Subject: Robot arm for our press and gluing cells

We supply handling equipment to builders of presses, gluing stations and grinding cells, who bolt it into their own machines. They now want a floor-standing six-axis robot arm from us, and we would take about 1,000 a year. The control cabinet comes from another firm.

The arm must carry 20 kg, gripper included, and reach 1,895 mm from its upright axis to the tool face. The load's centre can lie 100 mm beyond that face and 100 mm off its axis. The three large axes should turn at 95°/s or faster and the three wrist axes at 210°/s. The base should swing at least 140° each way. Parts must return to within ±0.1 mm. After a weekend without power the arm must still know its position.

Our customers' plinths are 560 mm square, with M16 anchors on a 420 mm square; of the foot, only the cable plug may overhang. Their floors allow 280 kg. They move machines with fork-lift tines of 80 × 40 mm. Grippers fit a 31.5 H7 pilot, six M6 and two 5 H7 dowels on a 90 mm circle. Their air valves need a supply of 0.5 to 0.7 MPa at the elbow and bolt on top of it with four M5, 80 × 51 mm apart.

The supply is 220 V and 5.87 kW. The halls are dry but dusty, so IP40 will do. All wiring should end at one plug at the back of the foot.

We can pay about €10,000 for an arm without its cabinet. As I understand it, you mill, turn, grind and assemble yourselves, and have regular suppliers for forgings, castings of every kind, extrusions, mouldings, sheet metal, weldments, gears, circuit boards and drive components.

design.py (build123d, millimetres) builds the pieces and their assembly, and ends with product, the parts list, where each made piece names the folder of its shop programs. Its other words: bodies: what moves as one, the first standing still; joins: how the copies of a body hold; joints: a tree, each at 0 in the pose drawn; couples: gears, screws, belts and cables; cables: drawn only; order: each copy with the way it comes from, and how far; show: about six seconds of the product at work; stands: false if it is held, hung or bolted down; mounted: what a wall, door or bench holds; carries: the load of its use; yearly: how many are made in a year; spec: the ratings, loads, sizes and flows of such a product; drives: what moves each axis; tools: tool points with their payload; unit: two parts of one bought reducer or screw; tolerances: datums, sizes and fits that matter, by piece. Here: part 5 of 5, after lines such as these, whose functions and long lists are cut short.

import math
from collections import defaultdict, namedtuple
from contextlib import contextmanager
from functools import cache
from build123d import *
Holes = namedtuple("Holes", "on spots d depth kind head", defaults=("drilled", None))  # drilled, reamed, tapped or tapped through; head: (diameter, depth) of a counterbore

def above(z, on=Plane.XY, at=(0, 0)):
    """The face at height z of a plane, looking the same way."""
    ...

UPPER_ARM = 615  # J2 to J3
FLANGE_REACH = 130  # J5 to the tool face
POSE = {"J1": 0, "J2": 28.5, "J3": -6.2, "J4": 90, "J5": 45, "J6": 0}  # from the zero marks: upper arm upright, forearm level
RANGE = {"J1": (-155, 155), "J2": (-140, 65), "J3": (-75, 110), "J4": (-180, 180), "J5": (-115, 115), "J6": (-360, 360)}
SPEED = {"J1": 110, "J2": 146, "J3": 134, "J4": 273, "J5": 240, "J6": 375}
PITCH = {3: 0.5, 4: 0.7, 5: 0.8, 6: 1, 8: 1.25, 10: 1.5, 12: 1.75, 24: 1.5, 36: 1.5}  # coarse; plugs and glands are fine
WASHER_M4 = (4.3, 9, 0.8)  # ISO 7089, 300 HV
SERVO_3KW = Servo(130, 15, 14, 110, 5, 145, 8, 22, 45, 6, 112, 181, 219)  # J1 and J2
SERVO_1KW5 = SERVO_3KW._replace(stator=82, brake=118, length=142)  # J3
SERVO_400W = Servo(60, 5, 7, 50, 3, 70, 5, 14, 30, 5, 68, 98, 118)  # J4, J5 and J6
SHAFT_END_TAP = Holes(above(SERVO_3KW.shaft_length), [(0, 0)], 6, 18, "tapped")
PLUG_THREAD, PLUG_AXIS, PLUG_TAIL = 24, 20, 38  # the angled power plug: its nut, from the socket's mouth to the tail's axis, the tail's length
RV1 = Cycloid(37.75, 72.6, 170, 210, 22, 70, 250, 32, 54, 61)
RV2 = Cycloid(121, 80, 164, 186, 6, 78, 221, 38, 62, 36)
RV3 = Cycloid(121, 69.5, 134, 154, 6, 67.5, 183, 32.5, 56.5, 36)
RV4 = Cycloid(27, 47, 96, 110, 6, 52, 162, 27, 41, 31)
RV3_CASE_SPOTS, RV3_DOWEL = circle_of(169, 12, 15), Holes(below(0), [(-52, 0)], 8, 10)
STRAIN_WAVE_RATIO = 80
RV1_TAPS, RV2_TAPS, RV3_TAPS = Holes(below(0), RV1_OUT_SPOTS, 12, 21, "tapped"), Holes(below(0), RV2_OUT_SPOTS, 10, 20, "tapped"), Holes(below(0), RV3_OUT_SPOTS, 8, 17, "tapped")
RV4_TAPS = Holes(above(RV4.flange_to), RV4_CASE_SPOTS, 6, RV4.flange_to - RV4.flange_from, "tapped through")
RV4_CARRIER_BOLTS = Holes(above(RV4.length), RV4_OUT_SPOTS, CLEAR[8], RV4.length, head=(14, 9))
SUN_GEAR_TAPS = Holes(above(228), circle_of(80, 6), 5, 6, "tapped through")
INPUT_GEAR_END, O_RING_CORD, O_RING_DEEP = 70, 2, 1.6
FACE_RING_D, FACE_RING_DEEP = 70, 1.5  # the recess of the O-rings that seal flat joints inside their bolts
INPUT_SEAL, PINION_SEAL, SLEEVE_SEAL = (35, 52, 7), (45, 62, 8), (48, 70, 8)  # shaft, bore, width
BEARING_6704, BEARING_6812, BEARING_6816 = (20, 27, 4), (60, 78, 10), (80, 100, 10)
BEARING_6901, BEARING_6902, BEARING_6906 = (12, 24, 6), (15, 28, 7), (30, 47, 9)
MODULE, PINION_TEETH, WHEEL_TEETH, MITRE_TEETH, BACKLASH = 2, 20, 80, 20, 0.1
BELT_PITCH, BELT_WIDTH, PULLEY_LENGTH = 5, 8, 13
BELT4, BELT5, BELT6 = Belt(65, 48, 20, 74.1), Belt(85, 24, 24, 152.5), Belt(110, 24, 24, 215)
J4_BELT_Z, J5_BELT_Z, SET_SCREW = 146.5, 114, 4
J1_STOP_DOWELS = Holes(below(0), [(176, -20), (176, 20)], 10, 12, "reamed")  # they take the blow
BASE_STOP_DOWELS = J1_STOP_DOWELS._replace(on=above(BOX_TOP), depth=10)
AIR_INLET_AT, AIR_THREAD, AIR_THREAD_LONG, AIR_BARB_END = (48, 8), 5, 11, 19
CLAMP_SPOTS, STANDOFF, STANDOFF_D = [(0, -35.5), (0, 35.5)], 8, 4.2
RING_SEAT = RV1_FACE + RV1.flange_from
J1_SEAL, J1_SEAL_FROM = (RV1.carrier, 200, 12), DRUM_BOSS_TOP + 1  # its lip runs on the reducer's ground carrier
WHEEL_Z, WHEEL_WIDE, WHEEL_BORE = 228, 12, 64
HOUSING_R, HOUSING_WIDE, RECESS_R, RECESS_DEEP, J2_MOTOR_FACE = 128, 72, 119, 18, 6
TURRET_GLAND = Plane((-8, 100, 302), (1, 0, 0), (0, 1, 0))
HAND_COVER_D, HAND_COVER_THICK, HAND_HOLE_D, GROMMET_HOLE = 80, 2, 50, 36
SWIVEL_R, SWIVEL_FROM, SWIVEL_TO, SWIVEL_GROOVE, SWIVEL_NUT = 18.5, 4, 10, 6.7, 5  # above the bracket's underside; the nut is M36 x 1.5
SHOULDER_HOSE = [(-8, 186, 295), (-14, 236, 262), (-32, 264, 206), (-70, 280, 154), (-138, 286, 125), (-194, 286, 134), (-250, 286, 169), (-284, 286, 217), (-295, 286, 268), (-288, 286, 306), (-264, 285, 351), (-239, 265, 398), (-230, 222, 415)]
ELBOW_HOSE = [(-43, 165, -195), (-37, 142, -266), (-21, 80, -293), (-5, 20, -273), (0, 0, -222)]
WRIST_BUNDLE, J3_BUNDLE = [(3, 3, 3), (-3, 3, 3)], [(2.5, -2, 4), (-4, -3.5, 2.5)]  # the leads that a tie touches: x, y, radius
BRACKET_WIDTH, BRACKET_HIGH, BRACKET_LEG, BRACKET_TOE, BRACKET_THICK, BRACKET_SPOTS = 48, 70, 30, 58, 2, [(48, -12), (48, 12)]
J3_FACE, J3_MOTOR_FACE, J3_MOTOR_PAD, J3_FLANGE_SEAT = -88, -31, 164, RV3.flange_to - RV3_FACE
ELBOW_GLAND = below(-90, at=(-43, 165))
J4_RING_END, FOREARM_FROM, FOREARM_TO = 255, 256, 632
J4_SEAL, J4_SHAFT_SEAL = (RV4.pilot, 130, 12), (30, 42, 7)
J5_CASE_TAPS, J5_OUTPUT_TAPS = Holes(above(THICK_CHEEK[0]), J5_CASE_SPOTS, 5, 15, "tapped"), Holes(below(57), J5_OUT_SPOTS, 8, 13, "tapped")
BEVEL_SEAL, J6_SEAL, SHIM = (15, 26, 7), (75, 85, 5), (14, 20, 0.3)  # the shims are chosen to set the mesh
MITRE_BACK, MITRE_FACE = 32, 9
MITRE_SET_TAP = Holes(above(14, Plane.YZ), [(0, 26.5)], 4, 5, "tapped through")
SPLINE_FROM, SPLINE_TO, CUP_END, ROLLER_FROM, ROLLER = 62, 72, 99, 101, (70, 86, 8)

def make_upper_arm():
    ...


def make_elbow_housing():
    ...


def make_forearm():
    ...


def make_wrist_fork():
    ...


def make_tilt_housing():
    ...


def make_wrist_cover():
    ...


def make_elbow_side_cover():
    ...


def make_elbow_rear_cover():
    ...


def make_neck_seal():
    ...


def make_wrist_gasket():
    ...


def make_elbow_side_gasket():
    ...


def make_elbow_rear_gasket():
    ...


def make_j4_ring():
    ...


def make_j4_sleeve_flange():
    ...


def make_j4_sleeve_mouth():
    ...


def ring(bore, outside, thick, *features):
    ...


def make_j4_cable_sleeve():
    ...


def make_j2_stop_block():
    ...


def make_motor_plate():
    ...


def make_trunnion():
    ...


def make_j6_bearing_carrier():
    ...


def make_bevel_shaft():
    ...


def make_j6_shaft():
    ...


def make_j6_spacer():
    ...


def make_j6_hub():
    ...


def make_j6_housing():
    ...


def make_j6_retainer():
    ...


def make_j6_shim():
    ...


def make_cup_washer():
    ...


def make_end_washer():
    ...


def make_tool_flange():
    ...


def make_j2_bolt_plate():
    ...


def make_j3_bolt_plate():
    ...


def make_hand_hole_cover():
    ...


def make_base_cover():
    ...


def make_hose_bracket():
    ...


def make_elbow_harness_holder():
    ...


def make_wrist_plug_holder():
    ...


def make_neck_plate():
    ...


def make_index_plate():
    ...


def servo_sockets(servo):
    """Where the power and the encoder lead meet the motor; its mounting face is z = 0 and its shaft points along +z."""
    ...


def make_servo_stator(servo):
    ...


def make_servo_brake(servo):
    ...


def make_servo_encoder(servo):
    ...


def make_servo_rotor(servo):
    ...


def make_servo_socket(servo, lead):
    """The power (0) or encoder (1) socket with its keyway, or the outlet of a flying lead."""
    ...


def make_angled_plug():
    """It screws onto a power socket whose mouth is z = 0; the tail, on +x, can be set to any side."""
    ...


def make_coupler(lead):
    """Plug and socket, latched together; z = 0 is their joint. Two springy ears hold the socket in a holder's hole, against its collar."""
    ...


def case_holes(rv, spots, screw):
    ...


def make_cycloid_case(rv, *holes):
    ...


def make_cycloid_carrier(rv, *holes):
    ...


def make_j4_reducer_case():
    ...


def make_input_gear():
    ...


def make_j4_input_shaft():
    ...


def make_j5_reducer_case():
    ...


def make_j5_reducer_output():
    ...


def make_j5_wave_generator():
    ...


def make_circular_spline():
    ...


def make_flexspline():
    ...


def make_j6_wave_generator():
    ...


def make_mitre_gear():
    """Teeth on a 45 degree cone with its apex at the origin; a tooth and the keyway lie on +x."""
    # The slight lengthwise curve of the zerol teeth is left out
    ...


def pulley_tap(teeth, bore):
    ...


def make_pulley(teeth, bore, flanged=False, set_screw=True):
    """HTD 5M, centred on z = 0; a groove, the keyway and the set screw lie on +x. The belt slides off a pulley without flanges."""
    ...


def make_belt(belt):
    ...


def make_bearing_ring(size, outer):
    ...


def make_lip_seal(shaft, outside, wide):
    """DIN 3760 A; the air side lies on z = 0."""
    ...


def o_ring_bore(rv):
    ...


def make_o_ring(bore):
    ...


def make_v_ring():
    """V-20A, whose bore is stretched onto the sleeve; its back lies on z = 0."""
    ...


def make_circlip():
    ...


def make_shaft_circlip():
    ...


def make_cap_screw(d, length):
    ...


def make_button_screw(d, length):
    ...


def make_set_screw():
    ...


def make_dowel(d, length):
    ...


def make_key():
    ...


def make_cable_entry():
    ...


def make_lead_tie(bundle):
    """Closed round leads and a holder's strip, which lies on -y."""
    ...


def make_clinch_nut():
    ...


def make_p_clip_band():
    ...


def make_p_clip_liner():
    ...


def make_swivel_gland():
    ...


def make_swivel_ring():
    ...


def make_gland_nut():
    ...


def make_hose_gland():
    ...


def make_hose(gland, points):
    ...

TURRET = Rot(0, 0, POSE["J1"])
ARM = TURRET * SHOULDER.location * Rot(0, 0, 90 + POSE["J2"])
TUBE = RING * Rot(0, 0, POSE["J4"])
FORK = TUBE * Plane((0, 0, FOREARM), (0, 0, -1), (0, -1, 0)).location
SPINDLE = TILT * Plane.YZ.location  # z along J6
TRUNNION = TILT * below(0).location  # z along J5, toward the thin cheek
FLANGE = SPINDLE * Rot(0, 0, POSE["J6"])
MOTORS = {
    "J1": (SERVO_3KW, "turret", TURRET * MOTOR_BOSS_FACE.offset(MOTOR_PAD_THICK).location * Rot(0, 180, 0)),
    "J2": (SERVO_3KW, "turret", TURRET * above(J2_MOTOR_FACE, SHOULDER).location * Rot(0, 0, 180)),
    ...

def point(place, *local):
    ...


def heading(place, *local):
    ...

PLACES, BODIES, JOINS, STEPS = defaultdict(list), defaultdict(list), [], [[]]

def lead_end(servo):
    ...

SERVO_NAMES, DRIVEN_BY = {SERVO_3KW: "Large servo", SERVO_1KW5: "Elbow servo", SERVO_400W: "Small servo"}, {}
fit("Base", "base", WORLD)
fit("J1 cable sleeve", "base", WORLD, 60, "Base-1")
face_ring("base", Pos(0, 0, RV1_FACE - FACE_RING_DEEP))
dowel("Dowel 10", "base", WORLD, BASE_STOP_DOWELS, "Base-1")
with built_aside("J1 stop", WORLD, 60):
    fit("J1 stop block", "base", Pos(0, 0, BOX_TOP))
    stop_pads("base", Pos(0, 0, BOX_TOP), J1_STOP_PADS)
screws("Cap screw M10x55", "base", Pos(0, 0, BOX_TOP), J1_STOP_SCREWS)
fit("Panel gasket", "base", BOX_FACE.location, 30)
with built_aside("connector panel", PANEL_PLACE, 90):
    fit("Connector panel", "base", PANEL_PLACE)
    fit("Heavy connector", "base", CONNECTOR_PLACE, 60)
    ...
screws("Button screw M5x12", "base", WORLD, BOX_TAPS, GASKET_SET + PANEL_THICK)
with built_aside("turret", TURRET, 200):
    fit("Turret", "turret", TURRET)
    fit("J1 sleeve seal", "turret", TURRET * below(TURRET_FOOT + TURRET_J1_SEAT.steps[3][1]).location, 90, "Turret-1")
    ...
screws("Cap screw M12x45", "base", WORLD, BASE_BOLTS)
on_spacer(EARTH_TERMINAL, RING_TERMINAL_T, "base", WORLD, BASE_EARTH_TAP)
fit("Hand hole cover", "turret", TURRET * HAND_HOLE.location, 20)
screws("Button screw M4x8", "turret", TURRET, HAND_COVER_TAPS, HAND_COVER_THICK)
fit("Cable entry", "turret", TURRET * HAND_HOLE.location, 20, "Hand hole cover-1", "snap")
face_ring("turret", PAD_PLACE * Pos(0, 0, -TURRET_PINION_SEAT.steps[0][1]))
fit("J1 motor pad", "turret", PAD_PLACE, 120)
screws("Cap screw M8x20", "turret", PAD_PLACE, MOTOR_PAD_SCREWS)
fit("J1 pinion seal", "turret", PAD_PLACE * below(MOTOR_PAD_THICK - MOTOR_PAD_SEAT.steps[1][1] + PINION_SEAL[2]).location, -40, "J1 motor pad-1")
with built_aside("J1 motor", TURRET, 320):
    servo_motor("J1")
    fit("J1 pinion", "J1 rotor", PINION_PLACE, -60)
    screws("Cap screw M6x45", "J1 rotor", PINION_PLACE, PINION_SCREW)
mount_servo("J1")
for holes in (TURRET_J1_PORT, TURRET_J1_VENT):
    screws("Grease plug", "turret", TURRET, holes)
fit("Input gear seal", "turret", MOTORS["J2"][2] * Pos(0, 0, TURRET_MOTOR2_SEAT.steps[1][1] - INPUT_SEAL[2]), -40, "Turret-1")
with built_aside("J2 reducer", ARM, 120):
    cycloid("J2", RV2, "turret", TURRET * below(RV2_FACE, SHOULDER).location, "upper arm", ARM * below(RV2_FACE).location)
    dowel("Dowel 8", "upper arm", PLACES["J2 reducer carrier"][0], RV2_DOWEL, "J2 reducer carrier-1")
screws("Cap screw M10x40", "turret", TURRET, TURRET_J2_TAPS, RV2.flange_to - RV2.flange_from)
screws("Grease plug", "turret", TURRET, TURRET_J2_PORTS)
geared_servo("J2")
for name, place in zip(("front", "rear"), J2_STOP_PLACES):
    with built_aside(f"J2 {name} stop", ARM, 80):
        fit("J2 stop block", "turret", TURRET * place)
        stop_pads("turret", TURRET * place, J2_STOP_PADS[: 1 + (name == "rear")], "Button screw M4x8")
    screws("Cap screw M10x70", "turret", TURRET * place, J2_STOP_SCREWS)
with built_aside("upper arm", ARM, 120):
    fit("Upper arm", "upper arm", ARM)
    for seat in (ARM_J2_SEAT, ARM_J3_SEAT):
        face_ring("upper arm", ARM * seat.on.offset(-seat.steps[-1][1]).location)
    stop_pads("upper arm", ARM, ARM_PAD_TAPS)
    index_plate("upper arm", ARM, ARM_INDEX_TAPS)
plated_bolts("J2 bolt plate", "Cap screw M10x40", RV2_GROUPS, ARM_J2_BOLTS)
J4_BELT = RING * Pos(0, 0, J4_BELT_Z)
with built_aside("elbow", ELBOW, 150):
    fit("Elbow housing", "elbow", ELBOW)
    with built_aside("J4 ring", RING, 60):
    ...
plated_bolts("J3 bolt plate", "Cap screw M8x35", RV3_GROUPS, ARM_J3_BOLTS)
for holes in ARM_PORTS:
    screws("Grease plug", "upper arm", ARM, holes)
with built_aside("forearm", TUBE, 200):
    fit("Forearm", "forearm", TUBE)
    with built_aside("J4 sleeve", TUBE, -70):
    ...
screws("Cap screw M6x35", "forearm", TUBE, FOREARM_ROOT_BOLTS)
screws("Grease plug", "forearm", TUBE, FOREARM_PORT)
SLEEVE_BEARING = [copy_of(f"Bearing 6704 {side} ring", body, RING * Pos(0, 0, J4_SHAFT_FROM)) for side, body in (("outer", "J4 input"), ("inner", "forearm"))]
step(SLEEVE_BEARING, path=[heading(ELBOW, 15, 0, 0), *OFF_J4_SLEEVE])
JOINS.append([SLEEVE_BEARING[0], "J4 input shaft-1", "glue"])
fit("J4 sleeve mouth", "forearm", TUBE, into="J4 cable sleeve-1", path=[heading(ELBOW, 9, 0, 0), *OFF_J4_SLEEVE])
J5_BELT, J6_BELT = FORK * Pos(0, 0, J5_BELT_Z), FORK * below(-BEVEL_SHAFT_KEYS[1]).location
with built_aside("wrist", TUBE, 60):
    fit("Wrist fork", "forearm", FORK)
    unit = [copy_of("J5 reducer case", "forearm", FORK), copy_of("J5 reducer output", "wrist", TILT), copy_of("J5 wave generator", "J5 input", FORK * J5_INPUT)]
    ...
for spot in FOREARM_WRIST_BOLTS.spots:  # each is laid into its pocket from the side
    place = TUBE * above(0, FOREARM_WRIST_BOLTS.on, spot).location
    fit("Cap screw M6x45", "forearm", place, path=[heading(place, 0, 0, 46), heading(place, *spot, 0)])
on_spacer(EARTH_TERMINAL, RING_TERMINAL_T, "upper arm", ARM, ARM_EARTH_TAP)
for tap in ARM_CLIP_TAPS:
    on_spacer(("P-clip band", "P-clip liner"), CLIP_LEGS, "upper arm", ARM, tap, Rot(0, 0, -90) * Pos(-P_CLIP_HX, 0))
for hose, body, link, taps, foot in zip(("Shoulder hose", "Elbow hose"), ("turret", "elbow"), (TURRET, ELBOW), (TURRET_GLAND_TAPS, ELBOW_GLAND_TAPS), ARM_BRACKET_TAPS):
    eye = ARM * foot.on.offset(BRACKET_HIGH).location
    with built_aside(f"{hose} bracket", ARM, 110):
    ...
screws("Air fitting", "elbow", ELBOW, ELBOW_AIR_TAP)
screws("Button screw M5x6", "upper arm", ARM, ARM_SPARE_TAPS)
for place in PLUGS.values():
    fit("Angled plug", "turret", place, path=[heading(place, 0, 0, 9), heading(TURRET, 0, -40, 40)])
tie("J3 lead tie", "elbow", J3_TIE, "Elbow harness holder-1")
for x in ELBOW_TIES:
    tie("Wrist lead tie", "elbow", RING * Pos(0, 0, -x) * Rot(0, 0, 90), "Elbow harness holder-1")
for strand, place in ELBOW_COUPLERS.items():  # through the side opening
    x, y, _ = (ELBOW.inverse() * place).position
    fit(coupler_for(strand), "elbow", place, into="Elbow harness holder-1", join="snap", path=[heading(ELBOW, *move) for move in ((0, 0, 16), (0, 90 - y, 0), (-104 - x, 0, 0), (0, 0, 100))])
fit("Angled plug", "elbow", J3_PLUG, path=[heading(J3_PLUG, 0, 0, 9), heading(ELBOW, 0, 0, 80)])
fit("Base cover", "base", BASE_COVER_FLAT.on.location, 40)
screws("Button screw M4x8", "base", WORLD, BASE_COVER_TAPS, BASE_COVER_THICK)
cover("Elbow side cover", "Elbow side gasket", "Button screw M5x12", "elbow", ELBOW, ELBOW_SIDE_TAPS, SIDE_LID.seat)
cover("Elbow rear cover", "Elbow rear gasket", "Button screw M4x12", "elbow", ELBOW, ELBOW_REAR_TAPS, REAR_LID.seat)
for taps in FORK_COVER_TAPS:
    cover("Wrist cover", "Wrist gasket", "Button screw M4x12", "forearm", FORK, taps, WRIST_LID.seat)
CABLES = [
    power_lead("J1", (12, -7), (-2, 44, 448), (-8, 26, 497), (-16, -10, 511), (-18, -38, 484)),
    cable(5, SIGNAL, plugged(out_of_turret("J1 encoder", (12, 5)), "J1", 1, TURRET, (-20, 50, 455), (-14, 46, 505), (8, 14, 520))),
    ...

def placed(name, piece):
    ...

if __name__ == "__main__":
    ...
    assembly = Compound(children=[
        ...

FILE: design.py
        *placed("J2 O-ring", make_o_ring(o_ring_bore(RV2))),  # J2 O-ring
        *placed("Cap screw M10x40", make_cap_screw(10, 40)),  # Cap screw M10x40
        *placed("J2 input gear", make_input_gear()),  # J2 input gear
        *placed("Cap screw M6x40", make_cap_screw(6, 40)),  # Cap screw M6x40
        *placed("J2 stop block", make_j2_stop_block()),  # J2 stop block
        *placed("Cap screw M10x70", make_cap_screw(10, 70)),  # Cap screw M10x70
        *placed("Upper arm", make_upper_arm()),  # Upper arm
        *placed("J2 bolt plate", make_j2_bolt_plate()),  # J2 bolt plate
        *placed("Elbow housing", make_elbow_housing()),  # Elbow housing
        *placed("J4 ring", make_j4_ring()),  # J4 ring
        *placed("J4 shaft seal", make_lip_seal(*J4_SHAFT_SEAL)),  # J4 shaft seal
        *placed("J4 seal", make_lip_seal(*J4_SEAL)),  # J4 seal
        *placed("Cap screw M8x40", make_cap_screw(8, 40)),  # Cap screw M8x40
        *placed("J4 input shaft", make_j4_input_shaft()),  # J4 input shaft
        *placed("J4 reducer case", make_j4_reducer_case()),  # J4 reducer case
        *placed("J4 reducer carrier", make_cycloid_carrier(RV4, RV4_CARRIER_BOLTS)),  # J4 reducer carrier
        *placed("J4 O-ring", make_o_ring(o_ring_bore(RV4))),  # J4 O-ring
        *placed("Key", make_key()),  # Key
        *placed("Pulley 48T", make_pulley(BELT4.driven, J4_SHAFT_SEAL[0], set_screw=False)),  # Pulley 48T
        *placed("Shaft circlip", make_shaft_circlip()),  # Shaft circlip
        *placed("Set screw M4", make_set_screw()),  # Set screw M4
        *placed("Small servo stator", make_servo_stator(SERVO_400W)),  # Small servo stator
        *placed("Small servo brake", make_servo_brake(SERVO_400W)),  # Small servo brake
        *placed("Small servo encoder", make_servo_encoder(SERVO_400W)),  # Small servo encoder
        *placed("Small servo power outlet", make_servo_socket(SERVO_400W, 0)),  # Small servo power outlet
        *placed("Small servo encoder outlet", make_servo_socket(SERVO_400W, 1)),  # Small servo encoder outlet
        *placed("Small servo rotor", make_servo_rotor(SERVO_400W)),  # Small servo rotor
        *placed("Motor plate", make_motor_plate()),  # Motor plate
        *placed("Motor pulley 20T", make_pulley(BELT4.driver, SERVO_400W.shaft, flanged=True)),  # Motor pulley 20T
        *placed("Cap screw M4x14", make_cap_screw(4, 14)),  # Cap screw M4x14
        *placed("Washer M4", ring(*WASHER_M4)),  # Washer M4
        *placed("J4 belt", make_belt(BELT4)),  # J4 belt
        *placed("J3 reducer case", make_cycloid_case(RV3, case_holes(RV3, RV3_CASE_SPOTS, 8))),  # J3 reducer case
        *placed("J3 reducer carrier", make_cycloid_carrier(RV3, RV3_TAPS, RV3_DOWEL)),  # J3 reducer carrier
        *placed("J3 O-ring", make_o_ring(o_ring_bore(RV3))),  # J3 O-ring
        *placed("Elbow servo stator", make_servo_stator(SERVO_1KW5)),  # Elbow servo stator
        *placed("Elbow servo brake", make_servo_brake(SERVO_1KW5)),  # Elbow servo brake
        *placed("Elbow servo encoder", make_servo_encoder(SERVO_1KW5)),  # Elbow servo encoder
        *placed("Elbow servo power socket", make_servo_socket(SERVO_1KW5, 0)),  # Elbow servo power socket
        *placed("Elbow servo encoder socket", make_servo_socket(SERVO_1KW5, 1)),  # Elbow servo encoder socket
        *placed("Elbow servo rotor", make_servo_rotor(SERVO_1KW5)),  # Elbow servo rotor
        *placed("J3 input gear", make_input_gear()),  # J3 input gear
        *placed("J3 bolt plate", make_j3_bolt_plate()),  # J3 bolt plate
        *placed("Cap screw M8x35", make_cap_screw(8, 35)),  # Cap screw M8x35
        *placed("Forearm", make_forearm()),  # Forearm
        *placed("J4 sleeve flange", make_j4_sleeve_flange()),  # J4 sleeve flange
        *placed("J4 cable sleeve", make_j4_cable_sleeve()),  # J4 cable sleeve
        *placed("V-ring", make_v_ring()),  # V-ring
        *placed("J4 sleeve mouth", make_j4_sleeve_mouth()),  # J4 sleeve mouth
        *placed("Bearing 6906 outer ring", make_bearing_ring(BEARING_6906, outer=True)),  # Bearing 6906 outer ring
        *placed("Bearing 6906 inner ring", make_bearing_ring(BEARING_6906, outer=False)),  # Bearing 6906 inner ring
        *placed("Bearing 6704 outer ring", make_bearing_ring(BEARING_6704, outer=True)),  # Bearing 6704 outer ring
        *placed("Bearing 6704 inner ring", make_bearing_ring(BEARING_6704, outer=False)),  # Bearing 6704 inner ring
        *placed("Dowel 6", make_dowel(6, 14)),  # Dowel 6
        *placed("Cap screw M6x35", make_cap_screw(6, 35)),  # Cap screw M6x35
        *placed("Wrist fork", make_wrist_fork()),  # Wrist fork
        *placed("J5 reducer case", make_j5_reducer_case()),  # J5 reducer case
        *placed("J5 reducer output", make_j5_reducer_output()),  # J5 reducer output
        *placed("J5 wave generator", make_j5_wave_generator()),  # J5 wave generator
        *placed("Cap screw M5x25", make_cap_screw(5, 25)),  # Cap screw M5x25
        *placed("Tilt housing", make_tilt_housing()),  # Tilt housing
        *placed("J6 bearing carrier", make_j6_bearing_carrier()),  # J6 bearing carrier
        *placed("Bearing 6902 outer ring", make_bearing_ring(BEARING_6902, outer=True)),  # Bearing 6902 outer ring
        *placed("Bearing 6902 inner ring", make_bearing_ring(BEARING_6902, outer=False)),  # Bearing 6902 inner ring
        *placed("Circlip", make_circlip()),  # Circlip
        *placed("J6 shaft", make_j6_shaft()),  # J6 shaft
        *placed("J6 spacer", make_j6_spacer()),  # J6 spacer
        *placed("Mitre gear", make_mitre_gear()),  # Mitre gear
        *placed("Bearing 6901 outer ring", make_bearing_ring(BEARING_6901, outer=True)),  # Bearing 6901 outer ring
        *placed("Bearing 6901 inner ring", make_bearing_ring(BEARING_6901, outer=False)),  # Bearing 6901 inner ring
        *placed("J6 wave generator", make_j6_wave_generator()),  # J6 wave generator
        *placed("End washer", make_end_washer()),  # End washer
        *placed("J6 circular spline", make_circular_spline()),  # J6 circular spline
        *placed("Cap screw M4x30", make_cap_screw(4, 30)),  # Cap screw M4x30
        *placed("J6 housing", make_j6_housing()),  # J6 housing
        *placed("Crossed roller outer ring", make_bearing_ring(ROLLER, outer=True)),  # Crossed roller outer ring
        *placed("Crossed roller inner ring", make_bearing_ring(ROLLER, outer=False)),  # Crossed roller inner ring
        *placed("J6 hub", make_j6_hub()),  # J6 hub
        *placed("J6 flexspline", make_flexspline()),  # J6 flexspline
        *placed("Cup washer", make_cup_washer()),  # Cup washer
        *placed("Cap screw M6x16", make_cap_screw(6, 16)),  # Cap screw M6x16
        *placed("Dowel 5", make_dowel(5, 10)),  # Dowel 5
        *placed("J6 seal", make_lip_seal(*J6_SEAL)),  # J6 seal
        *placed("Bevel shaft seal", make_lip_seal(*BEVEL_SEAL)),  # Bevel shaft seal
        *placed("Shim", ring(*SHIM)),  # Shim
        *placed("J6 retainer", make_j6_retainer()),  # J6 retainer
        *placed("Cap screw M4x50", make_cap_screw(4, 50)),  # Cap screw M4x50
        *placed("J6 shim", make_j6_shim()),  # J6 shim
        *placed("Tool flange", make_tool_flange()),  # Tool flange
        *placed("Cap screw M6x20", make_cap_screw(6, 20)),  # Cap screw M6x20
        *placed("Trunnion", make_trunnion()),  # Trunnion
        *placed("Bearing 6816 outer ring", make_bearing_ring(BEARING_6816, outer=True)),  # Bearing 6816 outer ring
        *placed("Bearing 6816 inner ring", make_bearing_ring(BEARING_6816, outer=False)),  # Bearing 6816 inner ring
        *placed("Bevel shaft", make_bevel_shaft()),  # Bevel shaft
        *placed("Pulley 24T", make_pulley(BELT5.driven, SERVO_400W.shaft)),  # Pulley 24T
        *placed("Cap screw M4x25", make_cap_screw(4, 25)),  # Cap screw M4x25
        *placed("Motor pulley 24T", make_pulley(BELT5.driver, SERVO_400W.shaft, flanged=True)),  # Motor pulley 24T
        *placed("J5 belt", make_belt(BELT5)),  # J5 belt
        *placed("J6 belt", make_belt(BELT6)),  # J6 belt
        *placed("Neck seal", make_neck_seal()),  # Neck seal
        *placed("Neck plate", make_neck_plate()),  # Neck plate
        *placed("Wrist plug holder", make_wrist_plug_holder()),  # Wrist plug holder
        *placed("Elbow harness holder", make_elbow_harness_holder()),  # Elbow harness holder
        *placed("Clinch nut", make_clinch_nut()),  # Clinch nut
        *placed("Wrist lead tie", make_lead_tie(WRIST_BUNDLE)),  # Wrist lead tie
        *placed("J3 lead tie", make_lead_tie(J3_BUNDLE)),  # J3 lead tie
        *placed("Index plate", make_index_plate()),  # Index plate
        *placed("P-clip band", make_p_clip_band()),  # P-clip band
        *placed("P-clip liner", make_p_clip_liner()),  # P-clip liner
        *placed("Hose bracket", make_hose_bracket()),  # Hose bracket
        *placed("Swivel gland", make_swivel_gland()),  # Swivel gland
        *placed("Swivel ring", make_swivel_ring()),  # Swivel ring
        *placed("Gland nut", make_gland_nut()),  # Gland nut
        *placed("Hose gland", make_hose_gland()),  # Hose gland
        *placed("Shoulder hose", make_hose(TURRET_GLAND, SHOULDER_HOSE)),  # Shoulder hose
        *placed("Elbow hose", make_hose(ELBOW_GLAND, ELBOW_HOSE)),  # Elbow hose
        *placed("Angled plug", make_angled_plug()),  # Angled plug
        *placed("Power coupler", make_coupler(6)),  # Power coupler
        *placed("Encoder coupler", make_coupler(5)),  # Encoder coupler
        *placed("Base cover", make_base_cover()),  # Base cover
        *placed("Button screw M4x8", make_button_screw(4, 8)),  # Button screw M4x8
        *placed("Button screw M5x6", make_button_screw(5, 6)),  # Button screw M5x6
        *placed("Hand hole cover", make_hand_hole_cover()),  # Hand hole cover
        *placed("Cable entry", make_cable_entry()),  # Cable entry
        *placed("Elbow side gasket", make_elbow_side_gasket()),  # Elbow side gasket
        *placed("Elbow side cover", make_elbow_side_cover()),  # Elbow side cover
        *placed("Elbow rear gasket", make_elbow_rear_gasket()),  # Elbow rear gasket
        *placed("Elbow rear cover", make_elbow_rear_cover()),  # Elbow rear cover
        *placed("Button screw M4x12", make_button_screw(4, 12)),  # Button screw M4x12
        *placed("Wrist gasket", make_wrist_gasket()),  # Wrist gasket
        *placed("Wrist cover", make_wrist_cover()),  # Wrist cover
    ])


# ================================================================ The product
def made(material, finish, *names, **more):
    return {name: {"folder": name.lower().replace(" ", "_"), "material": material, "finish": finish, **more} for name in names}


def threads(*features):
    return [{"male": False, "d": h.d, "pitch": PITCH[h.d], "from": point(h.on.location, *spot, 0), "to": point(h.on.location, *spot, -h.depth)} for h in features for spot in h.spots]


def male(d, start, end):
    return [{"male": True, "d": d, "pitch": PITCH[d], "from": [0, 0, start], "to": [0, 0, end]}]


def plug_thread(servo):
    mouth = servo_sockets(servo)[0].location
    return [{"male": True, "d": PLUG_THREAD, "pitch": PITCH[PLUG_THREAD], "from": point(mouth, 0, 0, -10), "to": point(mouth, 0, 0, 0)}]


def bought(what, material, finish, grams, *taps, **more):
    return {"bought": what, "material": material, "finish": finish, "grams": grams, **({"threads": threads(*taps)} if taps else {}), **more}


def servo_pieces(servo, what, stator, rotor, brake, encoder, socket):
    name, taps = SERVO_NAMES[servo], [SHAFT_END_TAP] * (servo != SERVO_400W)
    return {
        f"{name} stator": bought(what, "electrical steel", BLACK, stator),
        f"{name} rotor": bought(what, "alloy steel", "bright steel", rotor, *taps),
        f"{name} brake": bought(what, "alloy steel", BLACK, brake),
        f"{name} encoder": bought(what, "aluminium", BLACK, encoder),
        f"{name} power {lead_end(servo)}": bought(what, "aluminium", "#8c8f12 paint", socket, **({"threads": plug_thread(servo)} if servo != SERVO_400W else {})),
        f"{name} encoder {lead_end(servo)}": bought(what, "aluminium", "#0a8a12 paint", socket),
    }


def drive(joint, torque, ratio, efficiency, reducer_rated, reducer_peak, **more):
    """What the motor gives through the gearing (three times as much for a moment), or what the reducer bears if that is less."""
    output = torque * ratio * efficiency
    return {"joint": joint, "by": DRIVEN_BY[joint], "rated": round(min(output, reducer_rated)), "peak": round(min(3 * output, reducer_peak)), "speed": SPEED[joint], "brake": True, **more}


def close_pair(holes):
    """Two dowel holes that are reamed in one set-up."""
    return {"features": [{"at": point(holes.on.location, *spot, -holes.depth / 2), "size": "H7", "position": 0.02} for spot in holes.spots]}


def hinge(name, on, moves, place, z=0):
    limits = {"range": [end - POSE[name] for end in RANGE[name]]} if name in RANGE else {}
    return {"name": name, "type": "hinge", "on": on, "moves": moves, "at": point(place, 0, 0, z), "axis": heading(place), **limits}


def pose(seconds, *angles):
    return {"move": {joint: angle - POSE[joint] for joint, angle in zip(POSE, angles)}, "seconds": seconds}


RED, BLACK = "#e3202c paint", "#232325 paint"
J1_UNIT = "hollow cycloidal reducer, size 100C, 37.75 to 1 at the case, 980 N m, with its sun gear"  # it bears a tilting moment of 2,450 N m, and 4,900 for a moment
J2_UNIT = "cycloidal reducer, size 125N, 121 to 1, 1225 N m, with its input gear"
J3_UNIT = "cycloidal reducer, size 60N, 121 to 1, 600 N m, with its input gear"
J4_UNIT = "hollow cycloidal reducer, size 10C, 27 to 1, 98 N m, with its hollow input shaft"
J5_UNIT = "strain wave reducer, unit 32 with crossed roller bearing and input shaft, 80 to 1, 118 N m"
J6_UNIT = "strain wave reducer, cup component set 25, 80 to 1, 63 N m, bore 14"
SCREW_STANDARDS = {"Cap": "ISO4762", "Button": "ISO7380"}
SEALS = {"J1 seal": J1_SEAL, "J1 sleeve seal": SLEEVE_SEAL, "J1 pinion seal": PINION_SEAL, "Input gear seal": INPUT_SEAL, "J4 seal": J4_SEAL, "J4 shaft seal": J4_SHAFT_SEAL, "Bevel shaft seal": BEVEL_SEAL, "J6 seal": J6_SEAL}
HOSE, SWIVEL = "corrugated conduit, polyamide, 29 outside", "swivel conduit gland M36 x 1.5, snap-in, for 29 mm conduit"
P_CLIP, RING_TERMINAL = "P-clip 22 mm, band 12 wide, rubber-lined steel, M5", "crimp ring terminal M5, blue, 1.5-2.5 mm2"

product = {
    "name": "Six-axis industrial robot arm, 20 kg, 1895 mm",
    "yearly": 1000,
    "pieces": {
        **made("cast iron", BLACK, "Base"),
        **made("ductile iron", RED, "Turret"),
        **made("aluminium A356", RED, "Upper arm", "Elbow housing", "Forearm", "Wrist fork", "Tilt housing"),  # heat-treated to T6 by the foundry
        **made("aluminium 6061-T6", RED, "J1 motor pad"),
        **made("aluminium 6061-T6", "aluminium", "J1 ring", "J4 sleeve flange", "J6 bearing carrier"),
        **made("aluminium 6061-T6", BLACK, "J4 ring"),
        **made("case-hardening steel 16MnCr5", "bright steel", "J1 centre wheel", "J1 pinion"),
        **made("steel C45", "blackened steel", "Tool flange", "J6 housing", "J6 hub", "Trunnion", "J1 stop block", "J2 bolt plate", "J3 bolt plate", "Cup washer"),
        **made("steel C45", "bright steel", "Bevel shaft", "J6 shaft", "J6 spacer", "J1 cable sleeve"),
        **made("steel C45", "zinc steel", "J2 stop block"),
        **made("alloy steel 42CrMo4", "zinc steel", "J1 stop pin"),  # hardened and tempered bar, 30 HRC as sold
        **made("stainless steel 304", "stainless steel", "J4 cable sleeve"),
        **made("acetal (POM)", "white plastic", "J4 sleeve mouth"),
        **made("mild steel S235", "zinc steel", "Motor plate", "J6 retainer", "End washer"),
        **made("steel DC01", "zinc steel", "Battery clamp", "Hose bracket"),
        **made("mild steel S235", BLACK, "Connector panel"),
        **made("steel DC01", BLACK, "Hand hole cover", "Base cover"),
        **made("ABS", "#34353a plastic", "Wrist cover", "Elbow side cover", "Elbow rear cover"),
        **made("TPU", "#8a4a22 plastic", "Stop pad"),
        **made("rubber NBR", "black rubber", "Panel gasket", "Neck seal"),
        **made("foam", "black rubber", "Wrist gasket", "Elbow side gasket", "Elbow rear gasket"),  # closed-cell nitrile
        **made("FR4", "green plastic", "Battery board"),
        **made("steel DC01", "zinc steel", "Elbow harness holder", "Wrist plug holder", "Neck plate"),
        **made("steel DC01", "blackened steel", "Index plate"),
        **made("steel C45", "bright steel", "J6 shim"),
        **servo_pieces(SERVO_3KW, "AC servo motor, 130 flange, 220 V 3 kW, 9.55 N m at 3000 rpm, with 24 V brake and 17-bit multi-turn encoder", 7200, 3000, 2000, 250, 40),
        **servo_pieces(SERVO_1KW5, "AC servo motor, 130 flange, 220 V 1.5 kW, 4.77 N m at 3000 rpm, with 24 V brake and 17-bit multi-turn encoder", 4000, 1700, 1200, 200, 40),
        **servo_pieces(SERVO_400W, "AC servo motor, 60 flange, 220 V 400 W, 1.27 N m, to 6000 rpm, with 24 V brake, 17-bit multi-turn encoder and flying leads", 800, 380, 350, 80, 8),
        "J1 reducer case": bought(J1_UNIT, "bearing steel", "grey steel", 5600),
        "J1 reducer carrier": bought(J1_UNIT, "bearing steel", "bright steel", 7400, RV1_TAPS),
        "J1 sun gear": bought(J1_UNIT, "alloy steel", "bright steel", 550, SUN_GEAR_TAPS),
        "J2 reducer case": bought(J2_UNIT, "bearing steel", "blackened steel", 4800),
        "J2 reducer carrier": bought(J2_UNIT, "bearing steel", "bright steel", 9100, RV2_TAPS),
        "J2 input gear": bought(J2_UNIT, "alloy steel", "bright steel", 260),
        "J3 reducer case": bought(J3_UNIT, "bearing steel", "blackened steel", 3200),
        "J3 reducer carrier": bought(J3_UNIT, "bearing steel", "bright steel", 5700, RV3_TAPS),
        "J3 input gear": bought(J3_UNIT, "alloy steel", "bright steel", 260),
        "J4 reducer case": bought(J4_UNIT, "bearing steel", "grey steel", 2100, RV4_TAPS),
        "J4 reducer carrier": bought(J4_UNIT, "bearing steel", "bright steel", 2250),
        "J4 input shaft": bought(J4_UNIT, "alloy steel", "bright steel", 300),
        "J5 reducer case": bought(J5_UNIT, "alloy steel", "bright steel", 1950, J5_CASE_TAPS),
        "J5 reducer output": bought(J5_UNIT, "bearing steel", "bright steel", 850, J5_OUTPUT_TAPS),
        "J5 wave generator": bought(J5_UNIT, "alloy steel", "bright steel", 380),
        "J6 circular spline": bought(J6_UNIT, "ductile iron", "grey steel", 175),
        "J6 flexspline": bought(J6_UNIT, "alloy steel", "bright steel", 70),
        "J6 wave generator": bought(J6_UNIT, "alloy steel", "bright steel", 190),
        "Mitre gear": bought("zerol mitre gear, module 2, 20 teeth, hardened and ground, one of a matched pair, bore 14 with keyway", "alloy steel", "blackened steel", 85, MITRE_SET_TAP),
        "Shim": bought("shim ring DIN 988 {} x {} x {}".format(*SHIM), "spring steel", "bright steel", 0.4),
        **{f"Motor pulley {n}T": bought(f"timing pulley HTD 5M, {n} teeth, flanged, hubless, bore 14 with keyway", "aluminium 6061", "aluminium", grams, pulley_tap(n, 14)) for n, grams in ((20, 20), (24, 32))},
        "Pulley 24T": bought("timing pulley HTD 5M, 24 teeth, plain, hubless, bore 14 with keyway", "aluminium 6061", "aluminium", 28, pulley_tap(24, 14)),
        "Pulley 48T": bought("timing pulley HTD 5M, 48 teeth, plain, hubless, bore 30 with keyway", "aluminium 6061", "aluminium", 120),
        **{f"{joint} belt": bought(f"timing belt round-tooth 5 mm, 8 wide, endless, {belt.teeth * BELT_PITCH} long, {belt.teeth} teeth", "rubber", "black rubber", round(0.14 * belt.teeth), flexible=True) for joint, belt in (("J4", BELT4), ("J5", BELT5), ("J6", BELT6))},
        **{f"Bearing {n} {side} ring": {"bought": f"BEARING {n}"} for n in (6901, 6902) for side in ("outer", "inner")},  # sealed, 2RS
        **{f"Bearing 6906 {side} ring": bought("thin section bearing 30 x 47 x 9, radial, sealed, 7.2 kN", "bearing steel", "bright steel", grams) for side, grams in (("outer", 32), ("inner", 18))},
        **{f"Bearing 6704 {side} ring": bought("thin section bearing 20 x 27 x 4, radial, sealed, 1 kN", "bearing steel", "bright steel", grams) for side, grams in (("outer", 4), ("inner", 2))},
        **{f"Bearing 6812 {side} ring": bought("thin section bearing 60 x 78 x 10, radial, sealed, 11.4 kN", "bearing steel", "bright steel", grams) for side, grams in (("outer", 65), ("inner", 40))},
        **{f"Bearing 6816 {side} ring": bought("thin section bearing 80 x 100 x 10, radial, sealed, 15 kN", "bearing steel", "bright steel", grams) for side, grams in (("outer", 95), ("inner", 60))},
        **{f"Crossed roller {side} ring": bought("slim crossed roller bearing 70 x 86 x 8, sealed, 7.4 kN", "bearing steel", "bright steel", grams) for side, grams in (("outer", 60), ("inner", 50))},
        **{name: bought("rotary shaft seal {} x {} x {}, type A, nbr".format(*size), "rubber", "black rubber", round((size[1] ** 2 - size[0] ** 2) * size[2] / 600)) for name, size in SEALS.items()},
        **{f"J{k + 1} O-ring": {"bought": f"ORING {o_ring_bore(rv)}x{O_RING_CORD}"} for k, rv in enumerate((RV1, RV2, RV3, RV4))},
        # Cap screws are class 12.9 and set in sealing thread locker, as are the set screws; the covers' screws have a nylon patch
        # Only a screw with steel or iron under its head and round its thread is tightened fully
        # A head on aluminium is tightened to 200 MPa under it, and a thread in aluminium to 50 MPa of shear at most
        # The motors' M8 get 22 N m (15 kN; the elbow's threads strip from 40), and the M4 in the slots of the motor plates 2.2 N m (3 kN, 90 MPa under the washer)
        **{name: {"bought": f"{SCREW_STANDARDS[name.split()[0]]} {name.split()[-1]}", **({"finish": "blackened steel"} if name[0] == "B" or name[-5:] in ("M6x20", "M8x25", "M8x30") else {})} for name in PLACES if name.split()[0] in SCREW_STANDARDS},
        "Washer M4": {"bought": "ISO7089 M4"},
        "Clinch nut": {"bought": "CLINCH M5"},
        "Face O-ring": {"bought": f"ORING {FACE_RING_D - 2 * O_RING_CORD}x{O_RING_CORD}"},
        "V-ring": bought("V-ring V-20A, nbr", "rubber", "black rubber", 2),
        "Set screw M4": {"bought": f"ISO4026 M4x{SET_SCREW}"},
        "Dowel 8": {"bought": "ISO2338 8x16"},
        "Dowel 10": {"bought": "ISO2338 10x20"},
        "Dowel 5": {"bought": "ISO2338 5x10"},
        "Dowel 6": {"bought": "ISO2338 6x14"},
        "Standoff": {"bought": f"STANDOFF M3x{STANDOFF}"},
        "Key": bought("parallel key DIN 6885 A 5 x 5 x 10", "steel C45", "bright steel", 2),
        "Circlip": bought("bore circlip DIN 472 28 x 1.2, groove 29.4 x 1.3", "spring steel", "blackened steel", 2, flexible=True),
        "Shaft circlip": bought("shaft circlip DIN 471 30 x 1.5, groove 28.6 x 1.6", "spring steel", "blackened steel", 3, flexible=True),
        "Grease plug": bought("screw plug M8 with bonded seal, hexagon socket 5", "mild steel S235", "zinc steel", 6, threads=male(8, 0, -8)),
        "Air fitting": bought("bulkhead fitting M5, push-in outside and barb inside, for 4 mm tube, 10 bar", "brass", "nickel", 6, threads=male(AIR_THREAD, 0, -AIR_THREAD_LONG)),
        "Heavy connector": bought("heavy-duty connector, size 16 B bulkhead housing with grip frame and four modules: 9 x 40 A and 12 x 10 A continuous at 400 V, 36 x 4 A at 32 V, and earth", "aluminium", "grey paint", 310),

        "Lithium cell": bought("primary lithium cell ER26500, 3.6 V 8.5 Ah, in a shrink sleeve, with lead and keyed plug", "PVC", "#1c64b0 plastic", 55),
        "Swivel gland": bought(SWIVEL, "PA6", "black plastic", 14, threads=male(GROMMET_HOLE, BRACKET_THICK, -SWIVEL_NUT - 1)),
        "Swivel ring": bought(SWIVEL, "PA6", "black plastic", 3),
        "Gland nut": bought("gland lock nut M36 x 1.5, polyamide", "PA6", "black plastic", 3, Holes(above(0), [(0, 0)], GROMMET_HOLE, SWIVEL_NUT)),
        "Angled plug": bought("angled keyed motor plug, 4 x 46 A and 2 x 5 A at 250 V, coupling nut M24 x 1.5", "aluminium", BLACK, 70, Holes(above(0), [(0, 0)], PLUG_THREAD, 8)),
        "Power coupler": bought("keyed plug and snap-in panel socket with latch, 6 crimp contacts, 9 A 250 V", "PA6", "black plastic", 8),
        "Encoder coupler": bought("keyed plug and snap-in panel socket with latch, 7 crimp contacts, 2 A 30 V", "PA6", "black plastic", 7),
        "Cable entry": bought("split cable entry grommet 36 x 2, for two 10 mm and two 5 mm cables", "rubber", "black rubber", 9),
        "Cable tie": bought("nylon tie, 4.8 wide, 220 N, closed round harness and grip tongue", "PA6", "black plastic", 1.5, flexible=True),
        "Wrist lead tie": bought("nylon tie, 4.8 wide, 220 N, closed round four leads and a strip", "PA6", "black plastic", 0.8, flexible=True),
        "J3 lead tie": bought("nylon tie, 4.8 wide, 220 N, closed round two leads and a strip", "PA6", "black plastic", 0.7, flexible=True),
        "P-clip band": bought(P_CLIP, "zinc steel", "zinc steel", 8.2, flexible=True),
        "P-clip liner": bought(P_CLIP, "rubber", "black rubber", 2.3, flexible=True),
        "Spacer": bought("round spacer M5 x 10, plain, outside 10, nickel-plated brass", "brass", "nickel", 5),
        "Earth terminal": bought(RING_TERMINAL, "copper, tinned", "tin", 0.76),
        "Earth terminal sleeve": bought(RING_TERMINAL, "pvc", "blue plastic", 0.09),
        "Cell pad": bought("self-adhesive foam pad 50 x 50 x 5", "foam", "black rubber", 2),
        "Hose gland": bought("flanged snap-in conduit gland with a split sealing insert as cable strain relief, for 29 mm conduit", "PA6", "black plastic", 40),
        "Shoulder hose": bought(HOSE + ", 814 long", "PA6", "black plastic", 88),
        "Elbow hose": bought(HOSE + ", 396 long", "PA6", "black plastic", 43),
    },
    "bodies": BODIES,
    "joins": JOINS,
    "joints": [
        hinge("J1", "base", "turret", TURRET, RING_SEAT),
        hinge("J2", "turret", "upper arm", ARM, HOUSING_WIDE),
        hinge("J3", "upper arm", "elbow", ARM * Pos(UPPER_ARM, 0), -J3_FACE),
        hinge("J4", "elbow", "forearm", TUBE, FOREARM_FROM),
        hinge("J5", "forearm", "wrist", FORK),
        hinge("J6", "wrist", "flange", FLANGE, ROLLER_FROM),
        hinge("centre gear", "turret", "centre gear", TURRET, WHEEL_Z),
        hinge("J4 input", "elbow", "J4 input", J4_BELT),
        hinge("J5 input", "forearm", "J5 input", J5_BELT),
        hinge("J6 input", "wrist", "J6 input", SPINDLE, MITRE_BACK),
        hinge("bevel shaft", "wrist", "bevel shaft", TRUNNION, MITRE_BACK),
        *[hinge(f"{joint} rotor", body, f"{joint} rotor", place) for joint, (_, body, place) in MOTORS.items()],
    ],
    "couples": [  # the teeth inside the bought reducers are not drawn
        {"follows": "centre gear", "drive": "J1", "ratio": -RV1.ratio, "between": ["J1 sun gear-1", "J1 reducer carrier-1"], "unit": True},
        {"follows": "J1 rotor", "drive": "centre gear", "ratio": WHEEL_TEETH / PINION_TEETH, "between": ["J1 pinion-1", "J1 centre wheel-1"]},
        {"follows": "J2 rotor", "drive": "J2", "ratio": RV2.ratio, "between": ["J2 input gear-1", "J2 reducer carrier-1"], "unit": True},
        {"follows": "J3 rotor", "drive": "J3", "ratio": -RV3.ratio, "between": ["J3 input gear-1", "J3 reducer carrier-1"], "unit": True},
        {"follows": "J4 input", "drive": "J4", "ratio": RV4.ratio, "between": ["J4 input shaft-1", "J4 reducer case-1"], "unit": True},
        {"follows": "J4 rotor", "drive": "J4 input", "between": [J4_PULLEY, "Pulley 48T-1"], "belt": "J4 belt-1"},
        {"follows": "J5 input", "drive": "J5", "ratio": -STRAIN_WAVE_RATIO, "between": ["J5 wave generator-1", "J5 reducer output-1"], "unit": True},
        {"follows": "J5 rotor", "drive": "J5 input", "between": [J5_PULLEY, J5_DRIVEN], "belt": "J5 belt-1"},
        {"follows": "J6 input", "drive": "J6", "ratio": -STRAIN_WAVE_RATIO, "between": ["J6 wave generator-1", "J6 flexspline-1"], "unit": True},
        {"follows": "bevel shaft", "drive": "J6 input", "ratio": -1, "between": [BEVEL_MITRE, J6_MITRE]},
        # Tilting J5 also rolls the mitre gears, and turns J6 by 1/80 of the tilt; the controller takes that out
        {"follows": "J6 rotor", "drive": "bevel shaft", "between": [J6_PULLEY, BEVEL_PULLEY], "belt": "J6 belt-1"},
    ],
    "drives": [
        drive("J1", 9.55, RV1.ratio * WHEEL_TEETH / PINION_TEETH, 0.8, 980, 2450),
        drive("J2", 9.55, RV2.ratio, 0.85, 1225, 3062),
        drive("J3", 4.77, RV3.ratio, 0.85, 600, 1500),
        drive("J4", 1.27, RV4.ratio * BELT4.driven / BELT4.driver, 0.78, 98, 245),
        drive("J5", 1.27, STRAIN_WAVE_RATIO, 0.7, 118, 304),
        drive("J6", 1.27, STRAIN_WAVE_RATIO, 0.68, 63, 137, **{"with": "J5"}),
    ],
    "tolerances": {"Base": close_pair(BASE_STOP_DOWELS), "J1 stop block": close_pair(J1_STOP_DOWELS)},  # both dowels take the blow, so neither has a slot
    "carries": [{"on": ["Tool flange-1"], "newtons": 196}],
    "tools": [{"on": "Tool flange-1", "at": point(FLANGE, 0, 0, FLANGE_REACH), "payload_kg": 20}],
    # Supply: the cabinet (220 V, 5.87 kVA; six drives, two-channel stop circuit) is left out; everything ends at the base's heavy connector.
    #   Motor phases, 220 V from drives 1 to 6, with earth, in each axis's power cable: J1 and J2 14 A (42 peak), 2.5 mm2; J3 7 A (21), 1 mm2; J4 to J6 2.8 A (8.4), 0.5 mm2.
    #   J1 to J3 have the connector's 40 A contacts, J4 to J6 its 10 A contacts. These ratings are continuous; the drives allow a peak for 3 s.
    #   Brakes, 24 V from each drive's brake output, on a pair in the same cable: J1 to J3 0.9 A, J4 to J6 0.3 A. They close without power.
    #   Encoders, 5 V 0.15 A and a serial pair from each drive, in each axis's encoder cable. They are the only sensors.
    #   Encoder backup, 3.6 V 0.5 mA from two cells through the diodes and the fuse of the battery board, bridged onto the encoder cables at the connector.
    #   The stop buttons on cabinet and pendant cut the drives and the brake supply; the cabinet's breakers and the drives' current limits protect the cables.
    #   Earth: leads from the connector to base and upper arm; turret, elbow and fork through the frames of their motors, and the forearm through its bare joint with the fork.
    #   From elbow to wrist, the leads of J5 and J6 are torsion cable for 360 degrees a metre each way: J4 twists them by 180 over the 560 mm between their ties.
    #   The leads are drawn through hoses and sleeves with their contacts crimped on; these then latch into the plugs' housings, and a release tool frees them.
    #   The straight plugs on the encoders of J1 to J3 and on the board are not drawn
    "cables": CABLES,
    "order": STEPS[0],
    "show": [
        pose(1.4, 45, -50, 5, 0, -45, 90),
        pose(0.8, 45, -10, 10, 0, -90, 90),
        pose(1.6, -115, -5, 20, 90, -60, -90),
        pose(1.0, -115, -62, 0, 0, -28, -270),
        pose(1.6, *POSE.values()),
    ],
    "stands": False,
    "mounted": ["Base-1"],
    "spec": {"grams": 230000, "volts": 220, "watts": 5870, "ip": 40, "mates": [["Tool flange-1", "PCD 90"]]},
}
